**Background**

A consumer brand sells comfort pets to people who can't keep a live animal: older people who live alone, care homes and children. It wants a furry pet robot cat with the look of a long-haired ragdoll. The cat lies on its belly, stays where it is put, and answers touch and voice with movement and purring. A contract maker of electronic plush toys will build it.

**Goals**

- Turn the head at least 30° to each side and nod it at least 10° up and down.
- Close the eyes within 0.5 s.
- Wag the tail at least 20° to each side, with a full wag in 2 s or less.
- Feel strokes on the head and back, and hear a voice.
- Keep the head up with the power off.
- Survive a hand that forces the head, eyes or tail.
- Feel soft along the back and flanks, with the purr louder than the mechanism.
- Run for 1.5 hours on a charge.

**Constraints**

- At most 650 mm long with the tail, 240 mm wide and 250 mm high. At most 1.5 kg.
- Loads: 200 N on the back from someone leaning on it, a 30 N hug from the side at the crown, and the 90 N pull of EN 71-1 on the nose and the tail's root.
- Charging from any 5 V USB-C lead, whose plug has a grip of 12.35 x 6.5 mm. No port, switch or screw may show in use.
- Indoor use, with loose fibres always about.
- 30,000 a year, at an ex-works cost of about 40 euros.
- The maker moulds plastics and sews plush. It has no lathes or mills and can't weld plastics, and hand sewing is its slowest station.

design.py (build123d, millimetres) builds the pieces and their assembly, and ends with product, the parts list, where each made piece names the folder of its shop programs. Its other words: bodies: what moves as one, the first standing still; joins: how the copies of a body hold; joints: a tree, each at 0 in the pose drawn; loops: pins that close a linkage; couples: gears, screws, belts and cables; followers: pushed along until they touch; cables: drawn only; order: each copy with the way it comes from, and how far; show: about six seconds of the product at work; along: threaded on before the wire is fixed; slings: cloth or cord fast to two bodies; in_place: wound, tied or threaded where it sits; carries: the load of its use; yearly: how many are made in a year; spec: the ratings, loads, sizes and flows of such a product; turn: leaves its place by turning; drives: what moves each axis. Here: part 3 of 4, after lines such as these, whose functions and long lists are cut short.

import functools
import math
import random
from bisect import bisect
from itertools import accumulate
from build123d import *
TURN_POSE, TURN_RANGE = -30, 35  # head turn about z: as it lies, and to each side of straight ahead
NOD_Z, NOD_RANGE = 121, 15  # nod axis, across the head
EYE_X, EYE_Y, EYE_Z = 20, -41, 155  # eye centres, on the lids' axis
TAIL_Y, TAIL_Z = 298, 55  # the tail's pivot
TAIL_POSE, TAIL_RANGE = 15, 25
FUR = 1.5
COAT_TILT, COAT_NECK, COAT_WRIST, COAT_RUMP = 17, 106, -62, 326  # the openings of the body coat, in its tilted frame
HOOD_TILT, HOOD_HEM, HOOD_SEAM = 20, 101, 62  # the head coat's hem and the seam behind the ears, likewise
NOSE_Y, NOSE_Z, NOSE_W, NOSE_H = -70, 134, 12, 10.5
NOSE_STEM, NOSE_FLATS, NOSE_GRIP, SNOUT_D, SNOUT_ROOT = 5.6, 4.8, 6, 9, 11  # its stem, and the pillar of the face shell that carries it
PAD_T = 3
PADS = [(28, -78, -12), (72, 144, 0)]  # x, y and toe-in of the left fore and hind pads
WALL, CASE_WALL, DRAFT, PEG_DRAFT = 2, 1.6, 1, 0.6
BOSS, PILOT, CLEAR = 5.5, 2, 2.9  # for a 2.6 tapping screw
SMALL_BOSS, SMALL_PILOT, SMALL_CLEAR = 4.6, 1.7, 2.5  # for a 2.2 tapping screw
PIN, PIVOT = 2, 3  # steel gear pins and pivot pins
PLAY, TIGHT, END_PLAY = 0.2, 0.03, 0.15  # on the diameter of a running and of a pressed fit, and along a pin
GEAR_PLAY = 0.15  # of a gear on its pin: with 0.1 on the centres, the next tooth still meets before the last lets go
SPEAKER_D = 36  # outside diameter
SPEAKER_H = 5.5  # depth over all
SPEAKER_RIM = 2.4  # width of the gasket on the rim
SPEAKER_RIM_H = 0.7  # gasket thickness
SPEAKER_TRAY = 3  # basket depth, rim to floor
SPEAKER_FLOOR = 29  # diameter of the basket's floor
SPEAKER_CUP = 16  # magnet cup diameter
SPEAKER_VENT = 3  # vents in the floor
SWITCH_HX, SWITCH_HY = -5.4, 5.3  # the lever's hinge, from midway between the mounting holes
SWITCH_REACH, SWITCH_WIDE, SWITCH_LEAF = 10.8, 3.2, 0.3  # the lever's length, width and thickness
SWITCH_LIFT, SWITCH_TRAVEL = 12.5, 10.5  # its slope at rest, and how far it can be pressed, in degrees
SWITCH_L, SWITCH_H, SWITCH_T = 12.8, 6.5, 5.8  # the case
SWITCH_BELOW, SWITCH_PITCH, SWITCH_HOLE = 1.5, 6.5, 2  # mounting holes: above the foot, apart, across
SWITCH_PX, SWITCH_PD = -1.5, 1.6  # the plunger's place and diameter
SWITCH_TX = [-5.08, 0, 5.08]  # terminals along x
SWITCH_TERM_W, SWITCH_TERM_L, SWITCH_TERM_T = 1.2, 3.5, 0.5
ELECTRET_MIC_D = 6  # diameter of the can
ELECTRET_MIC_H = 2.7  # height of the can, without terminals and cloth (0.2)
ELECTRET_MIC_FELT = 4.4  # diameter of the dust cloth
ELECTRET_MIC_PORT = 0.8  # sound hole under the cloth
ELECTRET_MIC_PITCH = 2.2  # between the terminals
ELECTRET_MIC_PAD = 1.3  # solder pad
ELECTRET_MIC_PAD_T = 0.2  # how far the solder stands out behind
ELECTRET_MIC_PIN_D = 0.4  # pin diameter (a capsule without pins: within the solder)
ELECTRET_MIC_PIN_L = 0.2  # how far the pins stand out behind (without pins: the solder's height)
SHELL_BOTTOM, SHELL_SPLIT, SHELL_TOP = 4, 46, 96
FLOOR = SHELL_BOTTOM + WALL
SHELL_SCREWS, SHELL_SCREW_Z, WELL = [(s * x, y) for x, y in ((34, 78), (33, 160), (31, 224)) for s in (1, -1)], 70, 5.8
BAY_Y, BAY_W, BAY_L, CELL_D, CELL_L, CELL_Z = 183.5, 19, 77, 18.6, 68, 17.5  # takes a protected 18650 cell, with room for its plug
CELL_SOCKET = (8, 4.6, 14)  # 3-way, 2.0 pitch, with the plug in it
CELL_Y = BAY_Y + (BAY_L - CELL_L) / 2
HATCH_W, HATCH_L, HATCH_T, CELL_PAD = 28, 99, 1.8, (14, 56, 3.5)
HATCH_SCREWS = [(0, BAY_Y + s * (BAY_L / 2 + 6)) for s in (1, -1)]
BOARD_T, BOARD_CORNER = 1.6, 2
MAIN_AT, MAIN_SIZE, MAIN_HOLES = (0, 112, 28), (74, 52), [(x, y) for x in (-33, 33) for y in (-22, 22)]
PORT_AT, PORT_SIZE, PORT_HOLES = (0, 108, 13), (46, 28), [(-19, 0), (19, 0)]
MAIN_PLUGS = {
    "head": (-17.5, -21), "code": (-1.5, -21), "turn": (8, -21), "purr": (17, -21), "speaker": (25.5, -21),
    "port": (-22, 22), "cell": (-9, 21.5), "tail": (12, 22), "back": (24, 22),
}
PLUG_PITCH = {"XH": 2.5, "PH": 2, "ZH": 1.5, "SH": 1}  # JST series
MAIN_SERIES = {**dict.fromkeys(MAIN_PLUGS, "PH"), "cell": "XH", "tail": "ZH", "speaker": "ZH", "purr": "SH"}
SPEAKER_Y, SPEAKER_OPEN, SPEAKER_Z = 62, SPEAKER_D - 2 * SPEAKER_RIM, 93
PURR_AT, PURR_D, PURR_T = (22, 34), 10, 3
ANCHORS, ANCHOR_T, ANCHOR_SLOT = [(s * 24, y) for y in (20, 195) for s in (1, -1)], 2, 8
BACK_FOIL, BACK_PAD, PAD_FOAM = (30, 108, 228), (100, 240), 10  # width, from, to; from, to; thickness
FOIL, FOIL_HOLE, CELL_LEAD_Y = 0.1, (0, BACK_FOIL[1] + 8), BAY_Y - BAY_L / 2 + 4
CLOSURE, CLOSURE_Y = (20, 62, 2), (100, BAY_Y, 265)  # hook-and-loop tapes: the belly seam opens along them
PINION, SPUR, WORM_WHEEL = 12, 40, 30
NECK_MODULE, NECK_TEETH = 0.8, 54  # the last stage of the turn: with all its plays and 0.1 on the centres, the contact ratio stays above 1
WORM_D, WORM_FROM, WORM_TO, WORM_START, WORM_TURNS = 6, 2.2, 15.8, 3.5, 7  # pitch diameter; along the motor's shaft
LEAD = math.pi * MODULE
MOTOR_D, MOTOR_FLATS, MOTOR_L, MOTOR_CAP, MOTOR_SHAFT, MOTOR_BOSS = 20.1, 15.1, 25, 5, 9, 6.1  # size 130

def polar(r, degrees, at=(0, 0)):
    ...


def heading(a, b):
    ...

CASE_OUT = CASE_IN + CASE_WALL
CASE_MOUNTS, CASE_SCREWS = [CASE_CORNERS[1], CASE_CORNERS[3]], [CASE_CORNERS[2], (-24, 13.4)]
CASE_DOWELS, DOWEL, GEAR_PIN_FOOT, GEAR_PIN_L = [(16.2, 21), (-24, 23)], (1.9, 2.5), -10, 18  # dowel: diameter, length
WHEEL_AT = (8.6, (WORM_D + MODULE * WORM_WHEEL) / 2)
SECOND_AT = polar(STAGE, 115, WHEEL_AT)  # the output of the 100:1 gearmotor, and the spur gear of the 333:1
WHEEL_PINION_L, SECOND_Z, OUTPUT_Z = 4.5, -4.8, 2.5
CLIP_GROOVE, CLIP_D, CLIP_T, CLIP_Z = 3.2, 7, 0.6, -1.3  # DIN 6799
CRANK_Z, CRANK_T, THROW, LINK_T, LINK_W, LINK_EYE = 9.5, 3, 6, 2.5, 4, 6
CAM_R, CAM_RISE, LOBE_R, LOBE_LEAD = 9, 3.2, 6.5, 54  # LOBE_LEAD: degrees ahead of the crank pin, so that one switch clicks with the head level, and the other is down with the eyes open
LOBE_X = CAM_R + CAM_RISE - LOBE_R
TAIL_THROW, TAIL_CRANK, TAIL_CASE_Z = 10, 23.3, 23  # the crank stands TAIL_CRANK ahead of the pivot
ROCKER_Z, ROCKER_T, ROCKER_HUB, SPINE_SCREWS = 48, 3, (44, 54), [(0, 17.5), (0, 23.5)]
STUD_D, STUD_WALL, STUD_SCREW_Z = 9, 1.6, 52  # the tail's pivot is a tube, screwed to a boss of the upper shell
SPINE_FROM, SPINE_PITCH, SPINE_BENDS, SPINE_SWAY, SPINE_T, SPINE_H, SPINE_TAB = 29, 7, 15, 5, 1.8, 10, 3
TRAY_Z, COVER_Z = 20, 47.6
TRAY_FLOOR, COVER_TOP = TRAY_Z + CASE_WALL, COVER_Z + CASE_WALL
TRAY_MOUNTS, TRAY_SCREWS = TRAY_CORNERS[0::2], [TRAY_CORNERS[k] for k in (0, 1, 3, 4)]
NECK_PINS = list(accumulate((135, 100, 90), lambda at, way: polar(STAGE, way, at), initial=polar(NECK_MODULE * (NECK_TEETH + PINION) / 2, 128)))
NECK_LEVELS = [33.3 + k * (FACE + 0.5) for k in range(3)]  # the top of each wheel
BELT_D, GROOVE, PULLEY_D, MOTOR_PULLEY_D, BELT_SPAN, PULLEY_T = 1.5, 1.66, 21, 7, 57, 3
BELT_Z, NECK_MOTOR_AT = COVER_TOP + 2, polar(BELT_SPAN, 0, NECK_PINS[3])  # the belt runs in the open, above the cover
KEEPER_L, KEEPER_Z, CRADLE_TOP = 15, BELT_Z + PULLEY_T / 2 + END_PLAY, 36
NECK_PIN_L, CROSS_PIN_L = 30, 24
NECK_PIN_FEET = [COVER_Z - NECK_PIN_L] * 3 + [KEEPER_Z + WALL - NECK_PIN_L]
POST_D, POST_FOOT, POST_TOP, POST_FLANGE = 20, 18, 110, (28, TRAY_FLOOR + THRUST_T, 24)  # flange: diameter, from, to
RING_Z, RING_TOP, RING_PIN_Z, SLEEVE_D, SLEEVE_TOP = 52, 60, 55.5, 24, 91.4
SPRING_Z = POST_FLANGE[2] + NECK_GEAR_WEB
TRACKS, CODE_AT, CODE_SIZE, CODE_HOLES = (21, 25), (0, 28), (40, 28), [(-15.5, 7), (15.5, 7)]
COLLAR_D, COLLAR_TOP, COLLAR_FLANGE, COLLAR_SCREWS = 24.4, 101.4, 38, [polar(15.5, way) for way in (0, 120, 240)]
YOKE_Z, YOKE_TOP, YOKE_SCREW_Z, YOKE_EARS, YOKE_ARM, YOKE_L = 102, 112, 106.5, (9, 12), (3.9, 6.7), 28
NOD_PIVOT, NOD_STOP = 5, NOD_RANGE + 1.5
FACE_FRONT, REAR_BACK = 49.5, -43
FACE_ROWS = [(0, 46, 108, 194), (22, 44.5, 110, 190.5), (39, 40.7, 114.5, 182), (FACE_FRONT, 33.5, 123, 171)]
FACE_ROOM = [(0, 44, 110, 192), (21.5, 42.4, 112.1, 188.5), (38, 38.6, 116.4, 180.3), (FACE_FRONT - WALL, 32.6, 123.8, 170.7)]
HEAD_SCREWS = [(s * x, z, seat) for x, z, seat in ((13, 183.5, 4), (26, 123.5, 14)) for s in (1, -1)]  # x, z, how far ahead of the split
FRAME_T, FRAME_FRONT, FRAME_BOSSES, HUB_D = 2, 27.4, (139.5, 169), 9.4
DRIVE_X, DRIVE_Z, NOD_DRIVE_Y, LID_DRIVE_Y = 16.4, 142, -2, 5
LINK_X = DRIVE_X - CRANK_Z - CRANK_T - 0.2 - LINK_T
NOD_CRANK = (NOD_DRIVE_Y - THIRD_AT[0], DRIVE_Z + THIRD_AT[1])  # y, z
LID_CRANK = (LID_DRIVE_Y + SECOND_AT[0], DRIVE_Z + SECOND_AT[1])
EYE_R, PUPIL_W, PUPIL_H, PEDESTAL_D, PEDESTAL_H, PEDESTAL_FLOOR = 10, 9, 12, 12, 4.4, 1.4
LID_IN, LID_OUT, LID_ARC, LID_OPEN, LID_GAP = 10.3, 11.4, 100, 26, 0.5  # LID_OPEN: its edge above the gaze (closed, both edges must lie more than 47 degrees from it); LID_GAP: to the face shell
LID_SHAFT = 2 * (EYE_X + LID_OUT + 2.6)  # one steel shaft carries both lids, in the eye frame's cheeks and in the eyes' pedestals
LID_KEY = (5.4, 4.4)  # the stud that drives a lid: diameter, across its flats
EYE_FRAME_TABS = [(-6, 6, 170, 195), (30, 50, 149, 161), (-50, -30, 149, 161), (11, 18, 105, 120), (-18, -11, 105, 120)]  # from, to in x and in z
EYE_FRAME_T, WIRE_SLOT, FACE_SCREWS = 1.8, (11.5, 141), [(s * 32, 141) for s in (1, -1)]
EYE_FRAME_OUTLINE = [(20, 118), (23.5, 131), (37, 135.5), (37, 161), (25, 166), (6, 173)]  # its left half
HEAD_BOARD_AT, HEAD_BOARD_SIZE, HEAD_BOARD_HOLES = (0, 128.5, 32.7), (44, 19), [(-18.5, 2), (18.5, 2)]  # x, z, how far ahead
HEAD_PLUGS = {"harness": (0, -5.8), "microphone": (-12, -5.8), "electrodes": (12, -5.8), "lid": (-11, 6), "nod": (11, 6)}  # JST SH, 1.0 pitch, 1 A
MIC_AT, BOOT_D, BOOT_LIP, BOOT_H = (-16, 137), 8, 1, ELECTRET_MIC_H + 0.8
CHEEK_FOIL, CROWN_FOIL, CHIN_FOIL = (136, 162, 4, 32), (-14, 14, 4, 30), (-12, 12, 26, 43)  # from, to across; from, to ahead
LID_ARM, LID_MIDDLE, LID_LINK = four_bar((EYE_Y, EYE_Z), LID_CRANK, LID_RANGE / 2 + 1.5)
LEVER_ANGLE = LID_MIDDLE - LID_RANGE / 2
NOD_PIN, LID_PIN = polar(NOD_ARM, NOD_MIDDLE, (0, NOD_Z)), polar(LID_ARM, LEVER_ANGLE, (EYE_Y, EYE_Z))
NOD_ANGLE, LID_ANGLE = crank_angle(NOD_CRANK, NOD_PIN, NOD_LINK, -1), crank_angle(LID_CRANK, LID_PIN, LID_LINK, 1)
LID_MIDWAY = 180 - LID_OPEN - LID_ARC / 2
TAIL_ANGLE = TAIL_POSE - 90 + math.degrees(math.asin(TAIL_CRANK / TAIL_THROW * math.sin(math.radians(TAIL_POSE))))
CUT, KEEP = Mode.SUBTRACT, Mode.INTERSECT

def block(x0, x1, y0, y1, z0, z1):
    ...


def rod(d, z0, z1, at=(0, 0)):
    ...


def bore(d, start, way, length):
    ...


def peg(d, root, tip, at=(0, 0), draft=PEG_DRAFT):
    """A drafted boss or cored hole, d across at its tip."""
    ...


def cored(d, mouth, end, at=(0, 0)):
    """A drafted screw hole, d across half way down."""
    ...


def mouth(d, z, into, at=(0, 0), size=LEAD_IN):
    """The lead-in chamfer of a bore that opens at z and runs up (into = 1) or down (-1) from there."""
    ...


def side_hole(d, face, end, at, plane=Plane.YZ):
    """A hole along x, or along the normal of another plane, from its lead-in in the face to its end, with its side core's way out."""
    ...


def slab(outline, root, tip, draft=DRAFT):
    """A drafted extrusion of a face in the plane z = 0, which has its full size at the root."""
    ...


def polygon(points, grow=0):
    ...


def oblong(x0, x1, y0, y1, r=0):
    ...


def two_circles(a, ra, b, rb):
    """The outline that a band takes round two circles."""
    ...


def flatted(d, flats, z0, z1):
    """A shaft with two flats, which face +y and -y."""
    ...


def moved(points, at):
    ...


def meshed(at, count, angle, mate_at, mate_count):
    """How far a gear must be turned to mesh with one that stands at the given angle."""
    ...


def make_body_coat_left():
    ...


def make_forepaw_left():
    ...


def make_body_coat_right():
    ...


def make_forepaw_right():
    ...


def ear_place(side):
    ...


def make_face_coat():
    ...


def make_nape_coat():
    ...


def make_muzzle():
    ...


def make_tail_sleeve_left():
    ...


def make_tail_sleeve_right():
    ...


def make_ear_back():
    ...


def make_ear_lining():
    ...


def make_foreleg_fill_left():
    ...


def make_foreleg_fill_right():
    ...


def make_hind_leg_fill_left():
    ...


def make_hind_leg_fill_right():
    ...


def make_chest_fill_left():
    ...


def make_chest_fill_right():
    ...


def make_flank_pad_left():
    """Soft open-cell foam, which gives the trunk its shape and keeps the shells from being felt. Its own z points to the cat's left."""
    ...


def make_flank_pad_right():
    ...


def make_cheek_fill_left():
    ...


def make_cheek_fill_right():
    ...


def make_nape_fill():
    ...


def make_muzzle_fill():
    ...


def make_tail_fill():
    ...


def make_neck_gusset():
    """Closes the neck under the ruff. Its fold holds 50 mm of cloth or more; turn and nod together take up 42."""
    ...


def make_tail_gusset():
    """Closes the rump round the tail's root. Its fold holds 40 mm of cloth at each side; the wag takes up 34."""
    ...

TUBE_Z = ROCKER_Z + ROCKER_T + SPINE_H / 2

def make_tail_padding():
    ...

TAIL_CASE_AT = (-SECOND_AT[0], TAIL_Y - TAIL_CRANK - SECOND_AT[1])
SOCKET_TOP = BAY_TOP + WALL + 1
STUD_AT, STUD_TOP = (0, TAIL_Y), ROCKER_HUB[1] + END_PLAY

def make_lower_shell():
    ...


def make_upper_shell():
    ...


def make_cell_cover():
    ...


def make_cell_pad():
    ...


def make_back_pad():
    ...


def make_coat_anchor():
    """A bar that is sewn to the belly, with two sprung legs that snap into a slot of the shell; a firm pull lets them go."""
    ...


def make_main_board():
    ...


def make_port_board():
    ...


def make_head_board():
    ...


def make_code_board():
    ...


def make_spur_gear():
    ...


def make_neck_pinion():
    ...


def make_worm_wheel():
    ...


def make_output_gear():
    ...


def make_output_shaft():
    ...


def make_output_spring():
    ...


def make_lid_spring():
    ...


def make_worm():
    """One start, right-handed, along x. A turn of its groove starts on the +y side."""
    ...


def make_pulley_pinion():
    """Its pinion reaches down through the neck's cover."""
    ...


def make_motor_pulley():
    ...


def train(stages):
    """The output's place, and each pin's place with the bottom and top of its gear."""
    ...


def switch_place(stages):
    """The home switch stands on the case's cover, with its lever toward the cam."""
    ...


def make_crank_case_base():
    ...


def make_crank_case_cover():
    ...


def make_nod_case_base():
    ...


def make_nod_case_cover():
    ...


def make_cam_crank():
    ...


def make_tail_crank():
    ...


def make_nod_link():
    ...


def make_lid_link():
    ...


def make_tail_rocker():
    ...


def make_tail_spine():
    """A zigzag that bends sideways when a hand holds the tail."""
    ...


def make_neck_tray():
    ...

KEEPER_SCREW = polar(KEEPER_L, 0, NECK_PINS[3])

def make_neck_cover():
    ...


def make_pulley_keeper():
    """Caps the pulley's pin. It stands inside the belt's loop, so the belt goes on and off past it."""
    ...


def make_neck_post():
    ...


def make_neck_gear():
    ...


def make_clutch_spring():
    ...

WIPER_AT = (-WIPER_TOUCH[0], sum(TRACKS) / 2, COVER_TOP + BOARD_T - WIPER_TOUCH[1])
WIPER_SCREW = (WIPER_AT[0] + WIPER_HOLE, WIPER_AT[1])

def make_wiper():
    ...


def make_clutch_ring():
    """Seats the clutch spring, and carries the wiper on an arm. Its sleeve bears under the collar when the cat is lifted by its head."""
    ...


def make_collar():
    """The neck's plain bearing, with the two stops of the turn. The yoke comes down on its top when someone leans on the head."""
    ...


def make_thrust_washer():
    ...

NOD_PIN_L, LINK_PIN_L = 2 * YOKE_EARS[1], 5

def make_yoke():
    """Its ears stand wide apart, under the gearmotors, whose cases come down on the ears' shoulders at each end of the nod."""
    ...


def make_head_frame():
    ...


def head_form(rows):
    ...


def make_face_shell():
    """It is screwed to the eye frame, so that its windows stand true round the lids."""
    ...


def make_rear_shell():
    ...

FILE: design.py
def foil(window):
    """Copper tape on the outside of the face shell."""
    patch = head_form(FACE_ROWS).shell().intersect(window).faces().sort_by(SortBy.AREA)[-1]
    return Solid.thicken(patch, FOIL)


def make_cheek_electrode_left():
    return foil(block(30, 60, *CHEEK_FOIL))


def make_cheek_electrode_right():
    return foil(block(-60, -30, *CHEEK_FOIL))


def make_crown_electrode():
    return foil(block(*CROWN_FOIL[:2], 170, 200, *CROWN_FOIL[2:]))


def make_chin_electrode():
    return foil(block(*CHIN_FOIL[:2], 100, 130, *CHIN_FOIL[2:]))


def make_back_electrode():
    with BuildPart() as tape:
        with BuildSketch():
            RectangleRounded(BACK_FOIL[0], BACK_FOIL[2] - BACK_FOIL[1], 3)
        extrude(amount=FOIL)
    return tape.part


def pedestal_rooms():
    return [peg(PEDESTAL_D - 3.6, FRAME_FRONT, PEDESTAL_H - EYE_Y - PEDESTAL_FLOOR, (s * EYE_X, EYE_Z)) for s in (1, -1)]


def lid_shaft_holes():
    """From the left and from the right; the shaft's knurl bites in the left cheek."""
    inner = EYE_X - PEDESTAL_D / 2 - 1
    return [side_hole(d, s * (LID_SHAFT / 2 - 0.1), s * inner, (EYE_Z, -EYE_Y)) for s, d in ((1, PIN - TIGHT), (-1, PIN + 0.04))]


def make_eye_frame():
    """Carries the eyes and the head board. Its tabs reach the face shell's wall, so that a push on the face passes the lids by."""
    back, front, eye = FRAME_FRONT, FRAME_FRONT + EYE_FRAME_T, -EYE_Y
    posts = moved(HEAD_BOARD_HOLES, HEAD_BOARD_AT)
    with BuildPart() as frame:
        with BuildSketch(Plane.XY.offset(back)):
            Polygon(*EYE_FRAME_OUTLINE, *[(-x, z) for x, z in EYE_FRAME_OUTLINE[::-1]], align=None)
            add([oblong(*tab) for tab in EYE_FRAME_TABS])
        extrude(amount=EYE_FRAME_T)
        add(Pos(0, 0, -0.8) * head_form(FACE_ROOM), mode=KEEP)
        add([peg(SMALL_BOSS, front, HEAD_BOARD_AT[2], at) for at in posts])
        add([peg(BOSS + 3, front, front + 1.5, at) for at in FACE_SCREWS])  # cups for the face shell's bosses
        add([solid for at in FACE_SCREWS for solid in (peg(BOSS + 0.1, front + 1.5, front, at, 15), rod(CLEAR, back, front, at))], mode=CUT)
        for side in (1, -1):
            at, cheek = (side * EYE_X, EYE_Z), sorted((side * (EYE_X + LID_OUT + 0.05), side * LID_SHAFT / 2))
            add([peg(PEDESTAL_D, front, eye + PEDESTAL_H, at), slab(oblong(*cheek, EYE_Z - 3.2, EYE_Z + 3.2), front, eye + 2.6, PEG_DRAFT)])
            add(rod(SMALL_CLEAR, eye, eye + PEDESTAL_H, at), mode=CUT)
        add([*pedestal_rooms(), *lid_shaft_holes(), *(rod(CLEAR, back, front, (0, z)) for z in FRAME_BOSSES), *(cored(SMALL_PILOT, HEAD_BOARD_AT[2], back, at) for at in posts)], mode=CUT)
        add(slab(oblong(-LINK_X - LINK_T - 0.3, -LINK_X + 0.3, 144.8, 160.5, 1.2), back, front, 0), mode=CUT)  # guides the lid link
        add([slab(oblong(s * WIRE_SLOT[0] - 3.7, s * WIRE_SLOT[0] + 3.7, WIRE_SLOT[1] - 1.8, WIRE_SLOT[1] + 1.8, 1), back, front, 0) for s in (1, -1)], mode=CUT)
    return frame.part


PUPIL_SEAT = PEDESTAL_H + 1.6


def iris_pocket():
    """Open at the top, so that the eye slides up on to its pedestal under the lid; the lids' shaft passes in a groove."""
    groove = bore(PIN + 0.6, (-EYE_R - 1, 0, 0), (1, 0, 0), 2 * EYE_R + 2) & block(-EYE_R - 1, EYE_R + 1, -PIN, PIN, 0, PIN)
    return slab(two_circles((0, 0), PEDESTAL_D / 2 + 0.17, (0, EYE_R), PEDESTAL_D / 2 + 0.17), 0, PEDESTAL_H).fuse(groove)


def pupil(play=0):
    """An upright oval."""
    return slab(Face(Wire(Edge.make_ellipse((PUPIL_W + play) / 2, (PUPIL_H + play) / 2))), PUPIL_SEAT, EYE_R, 0)


def make_iris():
    with BuildPart() as iris:
        Sphere(EYE_R, arc_size1=0, align=None)
        add([iris_pocket(), rod(SMALL_BOSS + 0.1, 0, EYE_R), pupil(0.1)], mode=CUT)
    return iris.part


def make_eye_stem():
    """Clamps the iris to the eye frame; its head is the pupil."""
    with BuildPart() as stem:
        add([pupil(), rod(SMALL_BOSS, PEDESTAL_H + 0.1, PUPIL_SEAT)])
        Sphere(EYE_R, rotation=(0, 90, 0), mode=KEEP)
        add(rod(SMALL_PILOT, 0, EYE_R - 0.9), mode=CUT)
    return stem.part


LID_HUB = math.sqrt(LID_OUT**2 - LID_IN**2)


def lid_bores():
    return [side_hole(PIN + GEAR_PLAY, face, end, (0, 0)) for face, end in ((LID_OUT - 0.1, LID_IN - 0.5), (-LID_OUT - 5, 0.5 - LID_IN))]


def make_eyelid():
    """Swings about x. The stud with the flats plugs into the lid lever."""
    with BuildPart() as lid:
        with BuildSketch(Plane.XY.rotated((90 - LID_ARC / 2, 0, 0))):
            Circle(LID_OUT)
            Circle(LID_IN, mode=CUT)
            Rectangle(2 * LID_IN + 0.4, LID_OUT, align=(Align.CENTER, Align.MIN), mode=KEEP)
            with Locations((-LID_IN - 1, 0)):
                Rectangle(2 * LID_IN + 2, 2, align=(Align.MIN, Align.MIN), mode=CUT)
        revolve(axis=Axis.X, revolution_arc=LID_ARC)
        for s in (1, -1):
            drafted = polygon([(s * x, z) for x, z in ((LID_IN, -5), (LID_OUT - 0.1, -5), (LID_OUT, 0), (LID_OUT - 0.1, 5), (LID_IN - 0.2, 5))])
            add(bore(2 * LID_HUB, (0, 0, 0), (s, 0, 0), LID_OUT + 1) & Plane.XZ * slab(drafted, -6, 6, 0))
        add(Plane.YZ * Rot(0, 0, 90) * flatted(*LID_KEY, -LID_OUT - 5, 0.2 - LID_OUT))
        add(lid_bores(), mode=CUT)
    return lid.part


LEVER_HALF, LEVER_ARM = EYE_X - LID_OUT - 0.05, -LINK_X - LINK_T - 0.2


def lid_socket(side):
    return Rot(0, 0, LID_MIDWAY - LEVER_ANGLE) * flatted(LID_KEY[0] - TIGHT, LID_KEY[1] - TIGHT, *sorted((side * LEVER_HALF, side * (LEVER_HALF - 5.3))))


def make_lid_lever():
    """Joins the two lids; its own z is their axis."""
    with BuildPart() as lever:
        add([peg(LID_KEY[0] + 2.8, LEVER_ARM, LEVER_HALF), peg(LID_KEY[0] + 2.8, LEVER_ARM, -LEVER_HALF), slab(two_circles((0, 0), 4.6, (LID_ARM, 0), 2.6), LEVER_ARM, LEVER_ARM - LINK_T, 0)])
        add(rod(PIVOT, LEVER_ARM, -LINK_X, (LID_ARM, 0)))
        add([lid_socket(1), lid_socket(-1), peg(3.4, LEVER_HALF, LEVER_ARM), *(mouth(LID_KEY[0] - 0.2, s * LEVER_HALF, -s) for s in (1, -1))], mode=CUT)
    return lever.part


def make_microphone_boot():
    """Stretched 5% over the capsule, which its lip keeps in from behind."""
    with BuildPart() as boot:
        add(rod(BOOT_D + 0.1, -BOOT_LIP, BOOT_H))
        add([rod(ELECTRET_MIC_D - 0.3, 0, BOOT_H), rod(ELECTRET_MIC_D - 1.6, -BOOT_LIP, 0)], mode=CUT)
    return boot.part


def nose_stem(play=0):
    """Its flats keep the nose upright."""
    return peg(NOSE_STEM + play, 0, -NOSE_GRIP) & slab(oblong(-NOSE_STEM, NOSE_STEM, -(NOSE_FLATS + play) / 2, (NOSE_FLATS + play) / 2), 0, -NOSE_GRIP, PEG_DRAFT)


def make_nose():
    """A rounded shield with two nostrils. It is screwed to the face shell from inside, and clamps the muzzle's cloth."""
    top, tip = NOSE_H * 0.4, -NOSE_H * 0.6
    outline = [(NOSE_W / 2, top - 1.6), (NOSE_W * 0.3, top), (-NOSE_W * 0.3, top), (-NOSE_W / 2, top - 1.6), (-2.8, -1.8), (-1.3, tip + 0.8), (0, tip), (1.3, tip + 0.8), (2.8, -1.8)]
    with BuildPart() as nose:
        add(Solid.make_loft([Wire([Edge.make_spline([Vector(x * k, y * k, z) for x, y in outline], periodic=True)]) for z, k in ((0, 1), (1.5, 0.95), (2.8, 0.78), (3.6, 0.42))]))
        with Locations(*[(s * 3.1, 0.2, 3.4) for s in (1, -1)]):
            Sphere(1.5, mode=CUT)
        add(nose_stem())
        add(cored(PILOT, -NOSE_GRIP, 1.5), mode=CUT)
    return nose.part


def make_paw_pads():
    """The sole of a paw: one main pad and four toe pads on a thin web. The pads point to +z."""
    with BuildPart() as pads:
        with BuildSketch():
            Ellipse(16, 18)
        extrude(amount=1)
        add([slab(polygon([(-5.5, 9), (0, 1.5), (5.5, 9)], 5), 1, PAD_T, 20), *(peg(6.6, 1, PAD_T, at, 20) for at in ((-10.6, -3.5), (-4.3, -11.8), (4.3, -11.8), (10.6, -3.5)))])
    return pads.part


# ======== Bought parts
def motor_section(d, top, length):
    return flatted(d, MOTOR_FLATS + d - MOTOR_D, top - length, top)


def make_motor():
    with BuildPart() as motor:
        add(motor_section(MOTOR_D, 0, MOTOR_L - MOTOR_CAP))
        fillet(motor.faces().sort_by(Axis.Z)[-1].edges(), 0.9)
        add([motor_section(MOTOR_D - 1, MOTOR_CAP - MOTOR_L, MOTOR_CAP), rod(MOTOR_BOSS, 0, 1.6), rod(MOTOR_BOSS, -MOTOR_L - 1.5, -MOTOR_L)])
        add([block(s * 6.6 - 0.2, s * 6.6 + 0.2, -1, 1, -MOTOR_L - 3, -MOTOR_L) for s in (1, -1)])  # terminals
        add(rod(PIN + 0.04, -2.6, 2), mode=CUT)
    return motor.part


def make_motor_shaft():
    with BuildPart() as shaft:
        add(rod(PIN, -2.5, MOTOR_SHAFT))
        chamfer(shaft.edges().group_by(Axis.Z)[-1], 0.2)
    return shaft.part


def make_belt():
    with BuildPart() as belt:
        path = two_circles((0, 0), PULLEY_D / 2, (BELT_SPAN, 0), MOTOR_PULLEY_D / 2).outer_wire()
        with BuildSketch(Plane(path @ 0, z_dir=path % 0)):
            Circle(BELT_D / 2)
        sweep(path=path)
    return belt.part


def make_speaker_basket():
    a, b, g = SPEAKER_D / 2 - SPEAKER_RIM - 0.8, SPEAKER_FLOOR / 2, -SPEAKER_RIM_H
    with BuildPart() as basket:
        with BuildSketch(Plane.XZ):  # 0.5 mm sheet, pressed to a tray with a flat rim
            with BuildLine():
                Polyline((0, -SPEAKER_TRAY), (b, -SPEAKER_TRAY), (a, g), (SPEAKER_D / 2, g), (SPEAKER_D / 2, g - 0.5), (a + 0.5, g - 0.5), (b + 0.4, -SPEAKER_TRAY - 0.5), (0, -SPEAKER_TRAY - 0.5), close=True)
            make_face()
        revolve(axis=Axis.Z)
        with PolarLocations((SPEAKER_CUP + SPEAKER_FLOOR) / 4, 6):
            Cylinder(SPEAKER_VENT / 2, 100, mode=Mode.SUBTRACT)
        with Locations((0, 0, -SPEAKER_H)):
            Cylinder(SPEAKER_CUP / 2, SPEAKER_H - SPEAKER_TRAY, align=(Align.CENTER, Align.CENTER, Align.MIN))  # the magnet in its cup
        fillet(basket.edges().group_by(Axis.Z)[0], 0.5)
    return basket.part

def make_speaker_cone():
    a, g, c = SPEAKER_D / 2 - SPEAKER_RIM, -SPEAKER_RIM_H, SPEAKER_CUP * 0.36
    roll, low = 0.07 * SPEAKER_D, -SPEAKER_TRAY + 0.6
    with BuildPart() as cone:
        with BuildSketch(Plane.XZ):  # rim, roll, cone and dome: one curve drawn twice, 0.25 mm apart
            with BuildLine():
                for up in (0, 0.25):
                    Line((a - 0.02, g + up), (a - 0.8, g + up))
                    ThreePointArc((a - 0.8, g + up), (a - 0.8 - roll / 2, g + up + 0.1 * roll), (a - 0.8 - roll, g + up))
                    Line((a - 0.8 - roll, g + up), (c, low + up))
                    ThreePointArc((c, low + up), (c / 2, low + up + 0.19 * c), (0, low + up + 0.25 * c))
                Line((a - 0.02, g), (a - 0.02, g + 0.25))
                Line((0, low + 0.25 * c), (0, low + 0.25 * c + 0.25))
            make_face()
        revolve(axis=Axis.Z)
    return cone.part


def make_speaker_gasket():
    with BuildPart() as gasket:
        Cylinder(SPEAKER_D / 2, SPEAKER_RIM_H, align=(Align.CENTER, Align.CENTER, Align.MAX))
        Cylinder(SPEAKER_D / 2 - SPEAKER_RIM, SPEAKER_RIM_H, align=(Align.CENTER, Align.CENTER, Align.MAX), mode=Mode.SUBTRACT)
    return gasket.part


def make_speaker_terminals():
    wide = (SPEAKER_FLOOR - SPEAKER_CUP) / 2 - 0.6
    with BuildPart() as terminals:
        with Locations((0, -(SPEAKER_FLOOR + SPEAKER_CUP) / 4, -SPEAKER_TRAY - 0.5)):
            Box(SPEAKER_CUP * 0.38, wide, 0.6, align=(Align.CENTER, Align.CENTER, Align.MAX))
        with Locations((-SPEAKER_CUP * 0.1, -(SPEAKER_FLOOR + SPEAKER_CUP) / 4, -SPEAKER_TRAY - 1.1), (SPEAKER_CUP * 0.1, -(SPEAKER_FLOOR + SPEAKER_CUP) / 4, -SPEAKER_TRAY - 1.1)):
            Cylinder(min(wide, SPEAKER_CUP * 0.2) * 0.4, 0.2, align=(Align.CENTER, Align.CENTER, Align.MAX))  # solder
    return terminals.part


def make_switch_case():
    top = SWITCH_H - SWITCH_BELOW
    with BuildPart() as case:
        with Locations((0, top - SWITCH_H / 2, SWITCH_T / 2)):
            Box(SWITCH_L, SWITCH_H, SWITCH_T)
        chamfer(case.edges().filter_by(Axis.Z), 0.4)
        with Locations((-SWITCH_PITCH / 2, 0, SWITCH_T / 2), (SWITCH_PITCH / 2, 0, SWITCH_T / 2)):
            Cylinder(SWITCH_HOLE / 2, SWITCH_T, mode=Mode.SUBTRACT)
        with Locations((SWITCH_PX, top - 1.4, SWITCH_T / 2)):
            Box(SWITCH_PD + 0.9, 2.8, SWITCH_PD + 0.1, mode=Mode.SUBTRACT)  # the plunger's guide
        with Locations((SWITCH_HX, SWITCH_HY, SWITCH_T / 2)):
            Cylinder(0.65, SWITCH_WIDE + 0.2, mode=Mode.SUBTRACT)  # groove for the lever's hinge
        with BuildSketch(Plane.XY.offset(SWITCH_T - 1.2)):
            with Locations((0, top - SWITCH_H / 2)):
                Rectangle(SWITCH_L, SWITCH_H)
                Rectangle(SWITCH_L - 0.4, SWITCH_H - 0.4, mode=Mode.SUBTRACT)
        extrude(amount=0.15, mode=Mode.SUBTRACT)  # joint of case and cover
    return case.part


def make_switch_lever():
    under = (SWITCH_PX - SWITCH_HX) * math.tan(math.radians(SWITCH_LIFT)) + SWITCH_HY  # the lever's height over the plunger
    foot = SWITCH_H - SWITCH_BELOW - 1
    with BuildPart() as lever:
        with Locations(Location((SWITCH_HX, SWITCH_HY, SWITCH_T / 2), (0, 0, SWITCH_LIFT))):
            Cylinder(0.6, SWITCH_WIDE)  # rolled end, the hinge
            with Locations((SWITCH_REACH / 2, 0, 0)):
                Box(SWITCH_REACH, SWITCH_LEAF, SWITCH_WIDE)
        with Locations(Location((SWITCH_PX, (under - 0.1 + foot) / 2, SWITCH_T / 2), (90, 0, 0))):
            Cylinder(SWITCH_PD / 2, under - 0.1 - foot)  # the plunger, which follows the lever
    return lever.part


def make_switch_terminals():
    with BuildPart() as tabs:
        with Locations(*[(x, -SWITCH_BELOW - SWITCH_TERM_L / 2, SWITCH_T / 2) for x in SWITCH_TX]):
            Box(SWITCH_TERM_T, SWITCH_TERM_L, SWITCH_TERM_W)
    return tabs.part


def make_electret_mic_can():
    with BuildPart() as can:
        Cylinder(ELECTRET_MIC_D / 2, ELECTRET_MIC_H, align=(Align.CENTER, Align.CENTER, Align.MIN))
        fillet(can.edges().group_by(Axis.Z)[-1], 0.25)
        fillet(can.edges().group_by(Axis.Z)[0], 0.15)  # the edge is rolled over the board
        Cylinder(ELECTRET_MIC_D / 2 - 0.6, 0.2, align=(Align.CENTER, Align.CENTER, Align.MIN), mode=Mode.SUBTRACT)
        with Locations((0, 0, 0.2)):
            Cylinder(ELECTRET_MIC_D / 2 - 0.2, ELECTRET_MIC_H - 0.4, align=(Align.CENTER, Align.CENTER, Align.MIN), mode=Mode.SUBTRACT)
        with Locations((0, 0, ELECTRET_MIC_H)):
            Cylinder(ELECTRET_MIC_PORT / 2, 1, mode=Mode.SUBTRACT)
    return can.part


def make_electret_mic_cloth():
    with BuildPart() as cloth:
        with Locations((0, 0, ELECTRET_MIC_H)):
            Cylinder(ELECTRET_MIC_FELT / 2, 0.2, align=(Align.CENTER, Align.CENTER, Align.MIN))
    return cloth.part


def make_electret_mic_board():
    with BuildPart() as board:
        with Locations((0, 0, 0.2)):
            Cylinder(ELECTRET_MIC_D / 2 - 0.2, 0.4, align=(Align.CENTER, Align.CENTER, Align.MIN))
    return board.part


def make_electret_mic_terminals():
    with BuildPart() as terminals:
        with Locations((-ELECTRET_MIC_PITCH / 2, 0, 0.2), (ELECTRET_MIC_PITCH / 2, 0, 0.2)):
            Cylinder(ELECTRET_MIC_PAD / 2, ELECTRET_MIC_PAD_T + 0.2, align=(Align.CENTER, Align.CENTER, Align.MAX))
            Cylinder(ELECTRET_MIC_PIN_D / 2, ELECTRET_MIC_PIN_L + 0.2, align=(Align.CENTER, Align.CENTER, Align.MAX))
        with Locations((ELECTRET_MIC_PITCH / 2, 0, 0.2)):  # the track that joins ground to the can
            Box(ELECTRET_MIC_D / 2 - 0.6 - ELECTRET_MIC_PITCH / 2, ELECTRET_MIC_PAD / 2, 0.05, align=(Align.MIN, Align.CENTER, Align.MAX))
    return terminals.part


def rounded_rod(d, length, edge):
    with BuildPart() as piece:
        add(rod(d, 0, length))
        chamfer(piece.edges().filter_by(GeomType.CIRCLE), edge)
    return piece.part


def make_cell():
    return rounded_rod(CELL_D, CELL_L, 0.5)


def make_cell_socket():
    with BuildPart() as socket:
        Box(*CELL_SOCKET, align=(Align.CENTER, Align.CENTER, Align.MAX))
    return socket.part


def make_purr_motor():
    return rounded_rod(PURR_D, PURR_T, 0.3)


@functools.cache
def make_dowel(d, length):
    return rounded_rod(d, length, d / 10)


def make_shaft_clip():
    with BuildPart() as clip:
        with BuildSketch():
            Circle(CLIP_D / 2)
            Circle(CLIP_GROOVE / 2, mode=CUT)
            Rectangle(CLIP_D, 0.85 * CLIP_GROOVE, align=(Align.MIN, Align.CENTER), mode=CUT)
        extrude(amount=CLIP_T)
    return clip.part


@functools.cache
def make_screw(d, length):
    """A pan-head tapping screw with a cross recess."""
    head, high = 0.95 * d, 0.83 * d
    with BuildPart() as screw:
        with BuildSketch(Plane.XZ):
            Polygon((0, -length), (0.1 * d, -length), (d / 2, 0.8 * d - length), (d / 2, 0), (head, 0), (head, 0.58 * high), (0.64 * d, high), (0, high), align=None)
        revolve(axis=Axis.Z)
        add([block(-a, a, -b, b, 0.45 * high, high) for a, b in ((0.5 * d, 0.12 * d), (0.12 * d, 0.5 * d))], mode=CUT)
    return screw.part


def make_closure_tape():
    with BuildPart() as tape:
        Box(*CLOSURE, align=(Align.CENTER, Align.CENTER, Align.MIN))
    return tape.part


# ======== Places
FLIP = Rot(180, 0, 0)
NECK = Rot(0, 0, TURN_POSE)
SIDE, FRONT = NECK * Location(Plane.YZ), NECK * Location(Plane.XZ)
TAIL = Pos(0, TAIL_Y, 0) * Rot(0, 0, TAIL_POSE)
COAT, HOOD = Rot(COAT_TILT, 0, 0), NECK * Rot(HOOD_TILT, 0, 0)
SIDES = (1, -1)
EYES = [FRONT * Pos(s * EYE_X, EYE_Z, -EYE_Y) for s in SIDES]
NOSE = FRONT * Pos(0, NOSE_Z, -NOSE_Y)
MICROPHONE = FRONT * Pos(*MIC_AT, FACE_FRONT - WALL - BOOT_H)
PORT = Pos(*PORT_AT) * Pos(0, 0, BOARD_T) * Rot(0, 180, 0)
SPEAKER = Pos(0, SPEAKER_Y, SPEAKER_Z) * Rot(0, 0, 180)
NECK_MOTOR = Pos(*NECK_MOTOR_AT, COVER_Z) * Rot(0, 0, 90)
NECK_ANGLES = [meshed((0, 0), NECK_TEETH, TURN_POSE, NECK_PINS[0], PINION)]
for here, there in zip(NECK_PINS, NECK_PINS[1:]):
    NECK_ANGLES.append(meshed(here, SPUR, NECK_ANGLES[-1], there, PINION))


def spot(at, z, angle=0):
    return Pos(*at, z) * Rot(0, 0, angle)


class Gearmotor:
    """The places of a gearmotor's parts, with its crank at the given angle and all its teeth in mesh."""

    def __init__(self, case, stages, angle):
        at, pins = train(stages)
        self.case, self.motor = case, case * Location(Plane.YZ)
        self.output, self.crank = case * spot(at, 0, angle), case * spot(at, CRANK_Z, angle)
        self.pins, self.switch = [case * spot(pin[0], GEAR_PIN_FOOT) for pin in pins], case * switch_place(stages)
        if stages == 3:
            at, angle = SECOND_AT, meshed(at, SPUR, angle, SECOND_AT, PINION)
            self.spur = case * spot(at, SECOND_Z, angle)
        angle = meshed(at, SPUR, angle, WHEEL_AT, PINION)
        self.wheel = case * spot(WHEEL_AT, 0, angle) * Rot(180 * (stages - 2), 0, 0)
        self.worm = case * Rot(360 * (WORM_START - WHEEL_AT[0]) / LEAD - WORM_WHEEL * (angle + 90), 0, 0)


NOD_DRIVE = Gearmotor(NECK * Location(Plane((DRIVE_X, NOD_DRIVE_Y, DRIVE_Z), x_dir=(0, -1, 0), z_dir=(-1, 0, 0))), 3, 180 - NOD_ANGLE)
LID_DRIVE = Gearmotor(NECK * Location(Plane((-DRIVE_X, LID_DRIVE_Y, DRIVE_Z), x_dir=(0, 1, 0), z_dir=(1, 0, 0))), 2, LID_ANGLE)
TAIL_DRIVE = Gearmotor(Pos(*TAIL_CASE_AT, TAIL_CASE_Z + CASE_OUT), 2, TAIL_ANGLE)
DRIVES = (NOD_DRIVE, LID_DRIVE, TAIL_DRIVE)
MOTORS = [*(drive.motor for drive in DRIVES), NECK_MOTOR]
SWITCHES = [drive.switch for drive in DRIVES]
NOD_CRANK_PIN, LID_CRANK_PIN = polar(THROW, NOD_ANGLE, NOD_CRANK), polar(THROW, LID_ANGLE, LID_CRANK)


def pressed(drive, lobe):
    """How many degrees the cam holds a home switch's lever in."""
    pivot, centre = (SWITCH_HX, SWITCH_HY), tuple((drive.switch.inverse() * drive.crank * Pos(*polar(LOBE_X, lobe))).position)[:2]
    span, r = math.dist(pivot, centre), LOBE_R + SWITCH_LEAF / 2
    touch = min(math.sqrt(span**2 - r**2), SWITCH_REACH)
    return max(SWITCH_LIFT - heading(pivot, centre) + math.degrees(math.acos(min((span**2 + touch**2 - r**2) / (2 * span * touch), 1))), 0)


PRESSED = [pressed(*both) for both in zip(DRIVES, (LOBE_LEAD, LOBE_LEAD, 0))]
SWITCH_HINGE = Pos(SWITCH_HX, SWITCH_HY, SWITCH_T / 2)

# Each use of a tapping screw: its diameter, its length, and the places of its head.
SCREWS = {
    "Case screw": (2.6, 16, [drive.case * Pos(*at, -CASE_OUT) * FLIP for drive in DRIVES for at in CASE_SCREWS]),
    "Mount screw": (2.6, 25, [drive.case * Pos(*at, 0) * turn * Pos(0, 0, CASE_OUT) for drive, turn in zip(DRIVES, (FLIP, FLIP, Pos())) for at in CASE_MOUNTS]),
    "Tray screw": (2.6, 10, [Pos(*at, TRAY_Z - WALL) * FLIP for at in TRAY_MOUNTS]),
    "Cover screw": (2.6, 10, [Pos(*at, COVER_TOP) for at in TRAY_SCREWS]),
    "Keeper screw": (2.6, 8, [Pos(*KEEPER_SCREW, KEEPER_Z + WALL)]),
    "Code board screw": (2.2, 6.5, [Pos(*at, COVER_TOP + BOARD_T) for at in moved(CODE_HOLES, CODE_AT)]),
    "Wiper screw": (2.2, 5, [NECK * Pos(*WIPER_SCREW, WIPER_AT[2]) * FLIP]),
    "Collar screw": (2.6, 8, [Pos(*at, SHELL_TOP + WALL) for at in COLLAR_SCREWS]),
    "Yoke screw": (2.6, 8, [FRONT * Pos(0, YOKE_SCREW_Z) * turn * Pos(0, 0, COLLAR_D / 2) for turn in (Pos(), FLIP)]),
    "Shell screw": (2.6, 16, [*(Pos(*at, SHELL_SCREW_Z - WALL) * FLIP for at in SHELL_SCREWS), Pos(*STUD_AT, STUD_SCREW_Z - WALL) * FLIP]),
    "Main board screw": (2.6, 8, [Pos(*at, MAIN_AT[2] + BOARD_T) for at in moved(MAIN_HOLES, MAIN_AT)]),
    "Port board screw": (2.6, 8, [Pos(*at, PORT_AT[2] + BOARD_T) for at in moved(PORT_HOLES, PORT_AT)]),
    "Hatch screw": (2.6, 8, [Pos(*at, SHELL_BOTTOM) * FLIP for at in HATCH_SCREWS]),
    "Spine screw": (2.2, 8, [TAIL * Pos(*at, ROCKER_Z + ROCKER_T + SPINE_TAB) for at in SPINE_SCREWS]),
    "Eye screw": (2.2, 5, [eye * Pos(0, 0, PEDESTAL_H - PEDESTAL_FLOOR) * FLIP for eye in EYES]),
    "Eye frame screw": (2.6, 8, [FRONT * Pos(0, z, FRAME_FRONT + EYE_FRAME_T) for z in FRAME_BOSSES]),
    "Head board screw": (2.2, 6.5, [FRONT * Pos(*at, HEAD_BOARD_AT[2] + BOARD_T) for at in moved(HEAD_BOARD_HOLES, HEAD_BOARD_AT)]),
    "Nose screw": (2.6, 8, [NOSE * Pos(0, 0, -NOSE_GRIP - WALL) * FLIP]),
    "Face screw": (2.6, 10, [FRONT * Pos(*at, FRAME_FRONT) * FLIP for at in FACE_SCREWS]),
    "Head screw": (2.6, 10, [FRONT * Pos(x, z, seat - WALL) * FLIP for x, z, seat in HEAD_SCREWS]),
}


def screws(use):
    d, length, places = SCREWS[use]
    return [place * make_screw(d, length) for place in places]


def placed(piece, places):
    return [place * piece for place in places]


if __name__ == "__main__":
    assembly = Compound(children=[
        Pos() * make_lower_shell(),  # Lower shell-1
        Pos() * make_upper_shell(),  # Upper shell-1
        Pos(0, BAY_Y, SHELL_BOTTOM) * make_cell_cover(),  # Cell cover-1
        Pos(0, BAY_Y, SHELL_BOTTOM + HATCH_T) * make_cell_pad(),  # Cell pad-1
        Pos(0, CELL_Y + CELL_L / 2, CELL_Z) * Rot(90, 0, 0) * make_cell(),  # Cell-1
        Pos(0, CELL_LEAD_Y, SOCKET_TOP) * make_cell_socket(),  # Cell socket-1
        Pos(*MAIN_AT) * make_main_board(),  # Main board-1
        PORT * make_port_board(),  # Port board-1
        SPEAKER * make_speaker_basket(),  # Speaker basket-1
        SPEAKER * make_speaker_cone(),  # Speaker cone-1
        SPEAKER * make_speaker_gasket(),  # Speaker gasket-1
        SPEAKER * make_speaker_terminals(),  # Speaker terminals-1
        Pos(*PURR_AT, FLOOR) * make_purr_motor(),  # Purr motor-1
        Pos(0, (BACK_FOIL[1] + BACK_FOIL[2]) / 2, SHELL_TOP) * make_back_electrode(),  # Back electrode-1
        Pos() * make_back_pad(),  # Back pad-1
        *placed(make_coat_anchor(), [Pos(x - ANCHOR_T / 2, y, SHELL_BOTTOM) * Location(Plane.YZ) for x, y in ANCHORS]),  # Coat anchor
        Pos() * make_neck_tray(),  # Neck tray-1
        Pos() * make_neck_cover(),  # Neck cover-1
        *placed(make_dowel(PIN, NECK_PIN_L), [spot(*pin) for pin in zip(NECK_PINS, NECK_PIN_FEET)]),  # Neck pin
        spot(NECK_PINS[0], NECK_LEVELS[0], NECK_ANGLES[0]) * FLIP * make_neck_pinion(),  # Neck pinion-1
        *placed(make_spur_gear(), [*(spot(*gear) * FLIP for gear in zip(NECK_PINS[1:], NECK_LEVELS[1:], NECK_ANGLES[1:])), NOD_DRIVE.spur]),  # Spur gear
        spot(NECK_PINS[3], BELT_Z, NECK_ANGLES[3]) * make_pulley_pinion(),  # Pulley pinion-1
        spot(NECK_MOTOR_AT, BELT_Z) * make_motor_pulley(),  # Motor pulley-1
        spot(NECK_PINS[3], BELT_Z) * make_belt(),  # Belt-1
        spot(NECK_PINS[3], KEEPER_Z) * make_pulley_keeper(),  # Pulley keeper-1
        spot(CODE_AT, COVER_TOP) * make_code_board(),  # Code board-1
        NECK * make_neck_post(),  # Neck post-1
        NECK * Pos(0, 0, POST_FLANGE[2]) * make_neck_gear(),  # Neck gear-1
        NECK * Pos(0, 0, SPRING_Z) * make_clutch_spring(),  # Clutch spring-1
        NECK * make_clutch_ring(),  # Clutch ring-1
        NECK * Pos(*WIPER_AT) * make_wiper(),  # Wiper-1
        SIDE * Pos(0, RING_PIN_Z, -CROSS_PIN_L / 2) * make_dowel(PIN, CROSS_PIN_L),  # Cross pin-1
        Pos() * make_collar(),  # Collar-1
        Pos(0, 0, TRAY_FLOOR) * make_thrust_washer(),  # Thrust washer-1
        NECK * make_yoke(),  # Yoke-1
        SIDE * Pos(0, NOD_Z, -NOD_PIN_L / 2) * make_dowel(NOD_PIVOT, NOD_PIN_L),  # Nod pin-1
        SIDE * Pos(*NOD_PIN, YOKE_ARM[1] - 0.2 - LINK_PIN_L) * make_dowel(PIVOT, LINK_PIN_L),  # Link pin-1
        *placed(make_motor(), MOTORS),  # Motor
        *placed(make_motor_shaft(), MOTORS),  # Motor shaft
        NOD_DRIVE.case * make_nod_case_base(),  # Nod case base-1
        NOD_DRIVE.case * make_nod_case_cover(),  # Nod case cover-1
        *placed(make_crank_case_base(), [LID_DRIVE.case, TAIL_DRIVE.case]),  # Crank case base
        *placed(make_crank_case_cover(), [LID_DRIVE.case, TAIL_DRIVE.case]),  # Crank case cover
        *placed(make_worm(), [drive.worm for drive in DRIVES]),  # Worm
        *placed(make_worm_wheel(), [drive.wheel for drive in DRIVES]),  # Worm wheel
        *placed(make_output_gear(), [drive.output for drive in DRIVES]),  # Output gear
        *placed(make_output_shaft(), [drive.output for drive in DRIVES]),  # Output shaft
        *placed(make_output_spring(), [drive.output * Pos(0, 0, CLIP_Z + CLIP_T) for drive in (NOD_DRIVE, TAIL_DRIVE)]),  # Output spring
        LID_DRIVE.output * Pos(0, 0, CLIP_Z + CLIP_T) * make_lid_spring(),  # Lid spring-1
        *placed(make_shaft_clip(), [drive.output * Pos(0, 0, CLIP_Z) for drive in DRIVES]),  # Shaft clip
        *placed(make_dowel(PIN, GEAR_PIN_L), [pin for drive in DRIVES for pin in drive.pins]),  # Gear pin
        *placed(make_cam_crank(), [NOD_DRIVE.crank, LID_DRIVE.crank]),  # Cam crank
        TAIL_DRIVE.crank * make_tail_crank(),  # Tail crank-1
        TAIL * make_tail_rocker(),  # Tail rocker-1
        TAIL * Pos(0, 0, ROCKER_Z + ROCKER_T) * make_tail_spine(),  # Tail spine-1
        SIDE * make_head_frame(),  # Head frame-1
        *placed(make_switch_case(), SWITCHES),  # Home switch
        *placed(make_switch_terminals(), SWITCHES),  # Switch terminals
        *placed(make_switch_lever(), [switch * SWITCH_HINGE * Rot(0, 0, -angle) * SWITCH_HINGE.inverse() for switch, angle in zip(SWITCHES, PRESSED)]),  # Switch lever
        SIDE * spot(NOD_CRANK_PIN, LINK_X, heading(NOD_CRANK_PIN, NOD_PIN)) * make_nod_link(),  # Nod link-1
        SIDE * spot(LID_CRANK_PIN, -LINK_X - LINK_T, heading(LID_CRANK_PIN, LID_PIN)) * make_lid_link(),  # Lid link-1
        FRONT * make_eye_frame(),  # Eye frame-1
        *placed(make_iris(), EYES),  # Iris
        *placed(make_eye_stem(), EYES),  # Eye stem
        *placed(make_eyelid(), [NECK * Pos(s * EYE_X, EYE_Y, EYE_Z) * Rot(LID_MIDWAY - 90, 0, 90 - 90 * s) for s in SIDES]),  # Eyelid
        SIDE * spot((EYE_Y, EYE_Z), 0, LEVER_ANGLE) * make_lid_lever(),  # Lid lever-1
        SIDE * Pos(EYE_Y, EYE_Z, -LID_SHAFT / 2) * make_dowel(PIN, LID_SHAFT),  # Lid shaft-1
        FRONT * Pos(*HEAD_BOARD_AT) * make_head_board(),  # Head board-1
        FRONT * make_face_shell(),  # Face shell-1
        FRONT * make_rear_shell(),  # Rear shell-1
        MICROPHONE * make_microphone_boot(),  # Microphone boot-1
        MICROPHONE * make_electret_mic_can(),  # Microphone can-1
        MICROPHONE * make_electret_mic_cloth(),  # Microphone cloth-1
        MICROPHONE * make_electret_mic_board(),  # Microphone board-1
        MICROPHONE * make_electret_mic_terminals(),  # Microphone terminals-1
        FRONT * make_cheek_electrode_left(),  # Left cheek electrode-1
        FRONT * make_cheek_electrode_right(),  # Right cheek electrode-1
        FRONT * make_crown_electrode(),  # Crown electrode-1
        FRONT * make_chin_electrode(),  # Chin electrode-1
        Pos() * make_foreleg_fill_left(),  # Left foreleg fill-1
        Pos() * make_foreleg_fill_right(),  # Right foreleg fill-1
        Pos() * make_hind_leg_fill_left(),  # Left hind leg fill-1
        Pos() * make_hind_leg_fill_right(),  # Right hind leg fill-1
        Pos() * make_chest_fill_left(),  # Left chest fill-1
        Pos() * make_chest_fill_right(),  # Right chest fill-1
        Location(Plane.YZ) * make_flank_pad_left(),  # Left flank pad-1
        Location(Plane.YZ) * make_flank_pad_right(),  # Right flank pad-1
        NECK * make_cheek_fill_left(),  # Left cheek fill-1
        NECK * make_cheek_fill_right(),  # Right cheek fill-1
        NECK * make_nape_fill(),  # Nape fill-1
        NECK * make_muzzle_fill(),  # Muzzle fill-1
        TAIL * Pos(0, 0, TAIL_Z) * make_tail_fill(),  # Tail fill-1
        TAIL * Pos(0, SPINE_FROM - 1, TUBE_Z) * Rot(-90, 0, 0) * make_tail_padding(),  # Tail padding-1
        COAT * make_body_coat_left(),  # Left body coat-1
        COAT * make_body_coat_right(),  # Right body coat-1
        COAT * make_forepaw_left(),  # Left forepaw-1
        COAT * make_forepaw_right(),  # Right forepaw-1
        *placed(make_paw_pads(), [spot((s * x, y), PAD_T, s * toe_in) * Rot(0, 180, 0) for s in SIDES for x, y, toe_in in PADS]),  # Paw pads
        *placed(make_closure_tape(), [Pos(0, y, FUR) for y in CLOSURE_Y]),  # Closure tape
        HOOD * make_face_coat(),  # Face coat-1
        HOOD * make_nape_coat(),  # Nape coat-1
        NECK * make_muzzle(),  # Muzzle-1
        NOSE * make_nose(),  # Nose-1
        *placed(make_ear_back(), [NECK * ear_place(s) for s in SIDES]),  # Ear back
        *placed(make_ear_lining(), [NECK * ear_place(s) for s in SIDES]),  # Ear lining
        TAIL * Pos(0, 0, TAIL_Z) * make_tail_sleeve_left(),  # Left tail sleeve-1
        TAIL * Pos(0, 0, TAIL_Z) * make_tail_sleeve_right(),  # Right tail sleeve-1
        Pos() * make_neck_gusset(),  # Neck gusset-1
        Pos() * make_tail_gusset(),  # Tail gusset-1
        *screws("Case screw"),  # Case screw
        *screws("Mount screw"),  # Mount screw
        *screws("Tray screw"),  # Tray screw
        *screws("Cover screw"),  # Cover screw
        *screws("Keeper screw"),  # Keeper screw
        *screws("Code board screw"),  # Code board screw
        *screws("Wiper screw"),  # Wiper screw
        *screws("Collar screw"),  # Collar screw
        *screws("Shell screw"),  # Shell screw
        *screws("Main board screw"),  # Main board screw
        *screws("Port board screw"),  # Port board screw
        *screws("Hatch screw"),  # Hatch screw
        *screws("Yoke screw"),  # Yoke screw
        *screws("Spine screw"),  # Spine screw
        *screws("Eye screw"),  # Eye screw
        *screws("Eye frame screw"),  # Eye frame screw
        *screws("Head board screw"),  # Head board screw
        *screws("Nose screw"),  # Nose screw
        *screws("Face screw"),  # Face screw
        *screws("Head screw"),  # Head screw
    ])


# ======== Product
def point(place, x=0, y=0, z=0):
    return [round(v, 3) for v in (place * Pos(x, y, z)).position]


def way(place, x=0, y=0, z=1):
    return [round(v, 5) for v in (place * Pos(x, y, z)).position - place.position]


def copies(piece, *numbers):
    return [f"{piece}-{k}" for k in numbers or range(1, len(SCREWS[piece][2]) + 1)]


def ones(*pieces):
    return [f"{piece}-1" for piece in pieces]


def made(material, finish, *pieces, **more):
    return {piece: {"folder": piece.lower().replace(" ", "_"), "material": material, "finish": finish, **more} for piece in pieces}


def bought(name, material, finish, grams, **more):
    return {"bought": name, "material": material, "finish": finish, "grams": grams, **more}


def hinge(name, on, place, moves=None, **more):
    return {"name": name, "type": "hinge", "on": on, "moves": moves or name, "at": point(place), "axis": way(place), **more}


def mesh(follows, drive, ratio, *between):
    return {"follows": follows, "drive": drive, "ratio": ratio, "between": between}


def put(names, origin, travel=40):
    return {"put": [names] if isinstance(names, str) else names, "from": origin, "travel": travel}


def drive_in(use, *numbers, travel=30):
    return put(copies(use, *numbers), way(SCREWS[use][2][numbers[0] - 1 if numbers else 0]), travel)


def group(name, first, *steps):
    return {"group": name, "steps": [{"put": first}, *steps]}


def gearmotor_steps(name, k, base, cover, pins, gears, spring, crank):
    """The crank is pressed on with its lobe away from the switch's lever, and then clicked round to its place."""
    case, output = DRIVES[k - 1].case, DRIVES[k - 1].output
    return [
        group(f"{name} motor", [f"Motor-{k}", f"Motor shaft-{k}"], put(f"Worm-{k}", way(case, 1, 0, 0), 15)),
        group(f"{name} clutch", [f"Output shaft-{k}"], put(f"Output gear-{k}", way(case, z=-1), 20), put(spring, way(case, z=-1), 20), put(f"Shaft clip-{k}", way(output, -1, 0, 0), 15)),
        group(
            f"{name} drive",
            [base],
            put(copies("Gear pin", *pins), way(case), 25),
            put(f"@{name} motor", way(case), 25),
            *(put(gear, way(case), 25) for gear in [*gears, f"Worm wheel-{k}", f"@{name} clutch", cover]),
            drive_in("Case screw", 2 * k - 1, 2 * k),
            put(SWITCH_PARTS[k - 1], way(case), 10),
            put(crank, way(case), 10),
        ),
    ]


UP, DOWN, LEFT, RIGHT, AHEAD, BEHIND = [0, 0, 1], [0, 0, -1], way(SIDE), way(SIDE, z=-1), way(FRONT), way(FRONT, z=-1)
MOTOR = "small brushed DC motor 130, 3.7 V, 13000 rpm, with a knurled shaft and a suppression capacitor"
SWITCH = "subminiature microswitch with lever, 13 x 6, 3 A, PCB"
LOUDSPEAKER, CAPSULE = "small loudspeaker 36 x 5.5, 8 ohm, 0.5 W", "electret microphone capsule 6 x 2.7, solder pads, -42 dB"
SPEAKER_PARTS = ones("Speaker basket", "Speaker cone", "Speaker gasket", "Speaker terminals")
CAPSULE_PARTS = ones("Microphone can", "Microphone cloth", "Microphone board", "Microphone terminals")
SWITCH_PARTS = [[f"{piece}-{k}" for piece in ("Home switch", "Switch lever", "Switch terminals")] for k in (1, 2, 3)]
WHITE_FUR, STEP = "#f4f3f5 fabric", -SPUR / PINION
ELECTRODES = ["Left cheek electrode", "Right cheek electrode", "Crown electrode", "Chin electrode"]
FILLS = {  # grams
    **{f"{side} {part} fill": grams for side in ("Left", "Right") for part, grams in (("foreleg", 8.6), ("hind leg", 5.5), ("chest", 5.9), ("cheek", 0.8))},
    "Nape fill": 1.7, "Muzzle fill": 0.6, "Tail fill": 10.4,
}
BODY_FILLS = [ones(*(f"{side} {part} fill" for part in ("foreleg", "hind leg", "chest"))) for side in ("Left", "Right")]
CHEEK_FILLS, FLANK_PADS, BODY_COATS, SLEEVES = (ones(f"Left {piece}", f"Right {piece}") for piece in ("cheek fill", "flank pad", "body coat", "tail sleeve"))
SEAMS = [
    ("Left body coat", "Right body coat"), ("Left forepaw", "Left body coat"), ("Right forepaw", "Right body coat"),
    ("Face coat", "Nape coat"), ("Muzzle", "Face coat"), ("Left tail sleeve", "Right tail sleeve"),
]
GUSSETS = {"Neck gusset-1": [*BODY_COATS, *ones("Face coat", "Nape coat")], "Tail gusset-1": [*BODY_COATS, *SLEEVES]}
SPRINGS, CRANKS = ("Output spring-1", "Lid spring-1", "Output spring-2"), ("Cam crank-1", "Cam crank-2", "Tail crank-1")
COVERS, GEARMOTORS = ("Nod case cover-1", "Crank case cover-1", "Crank case cover-2"), list(enumerate(("nod", "lid", "tail"), 1))
LID_LINK_WAY = polar(1, heading(LID_CRANK_PIN, LID_PIN))
WIRE_D, X, Y, Z = 0.8, Vector(1, 0, 0), Vector(0, 1, 0), Vector(0, 0, 1)  # 28 AWG stranded
RIBBON = [("red", -1.5), ("black", -0.5), ("blue", 0.5), ("green", 1.5)]
HARNESS = [(colour, k - 3.5) for k, colour in enumerate(("orange", "brown", "black", "blue", "green", "red", "violet", "grey"))]


def run(body, place, *stops):
    """Points of a cable on one body, each with the way that it heads."""
    return [[body, point(place, *at), way(place, *Vector(towards).normalized())] for at, towards in stops]

def wire(colour, *runs, d=WIRE_D):
    return {"d": d, "finish": f"{colour} plastic", "through": [stop for stops in runs for stop in stops]}


def pair(route):
    """A red and a black lead; route gives the runs for side 1 and for side -1."""
    return [wire(colour, *route(side)) for colour, side in (("red", 1), ("black", -1))]


def main_plug(name, pitches):
    """A lead's end, so many pitches from the middle of its plug."""
    x, y = MAIN_PLUGS[name]
    return run("body", Pos(*MAIN_AT), ((x + pitches * PLUG_PITCH[MAIN_SERIES[name]], y, BOARD_T + 4), -Z))


def head_plug(name, shift=0, towards=-Z):
    x, y = HEAD_PLUGS[name]
    return run("head", FRONT * Pos(*HEAD_BOARD_AT), ((x + shift, y, BOARD_T + 2), towards))


def motor_tab(body, motor, side, towards=-Z):
    return run(body, motor, ((side * 6.6, 0, -MOTOR_L - 2.5), towards))


def switch_tab(body, switch, side, towards=-Y):
    return run(body, switch, ((SWITCH_TX[(side + 1) // 2], -4.5, SWITCH_T / 2), towards))


def in_body(*stops):
    return run("body", Pos(), *stops)


def in_head(*stops):
    return run("head", NECK, *stops)
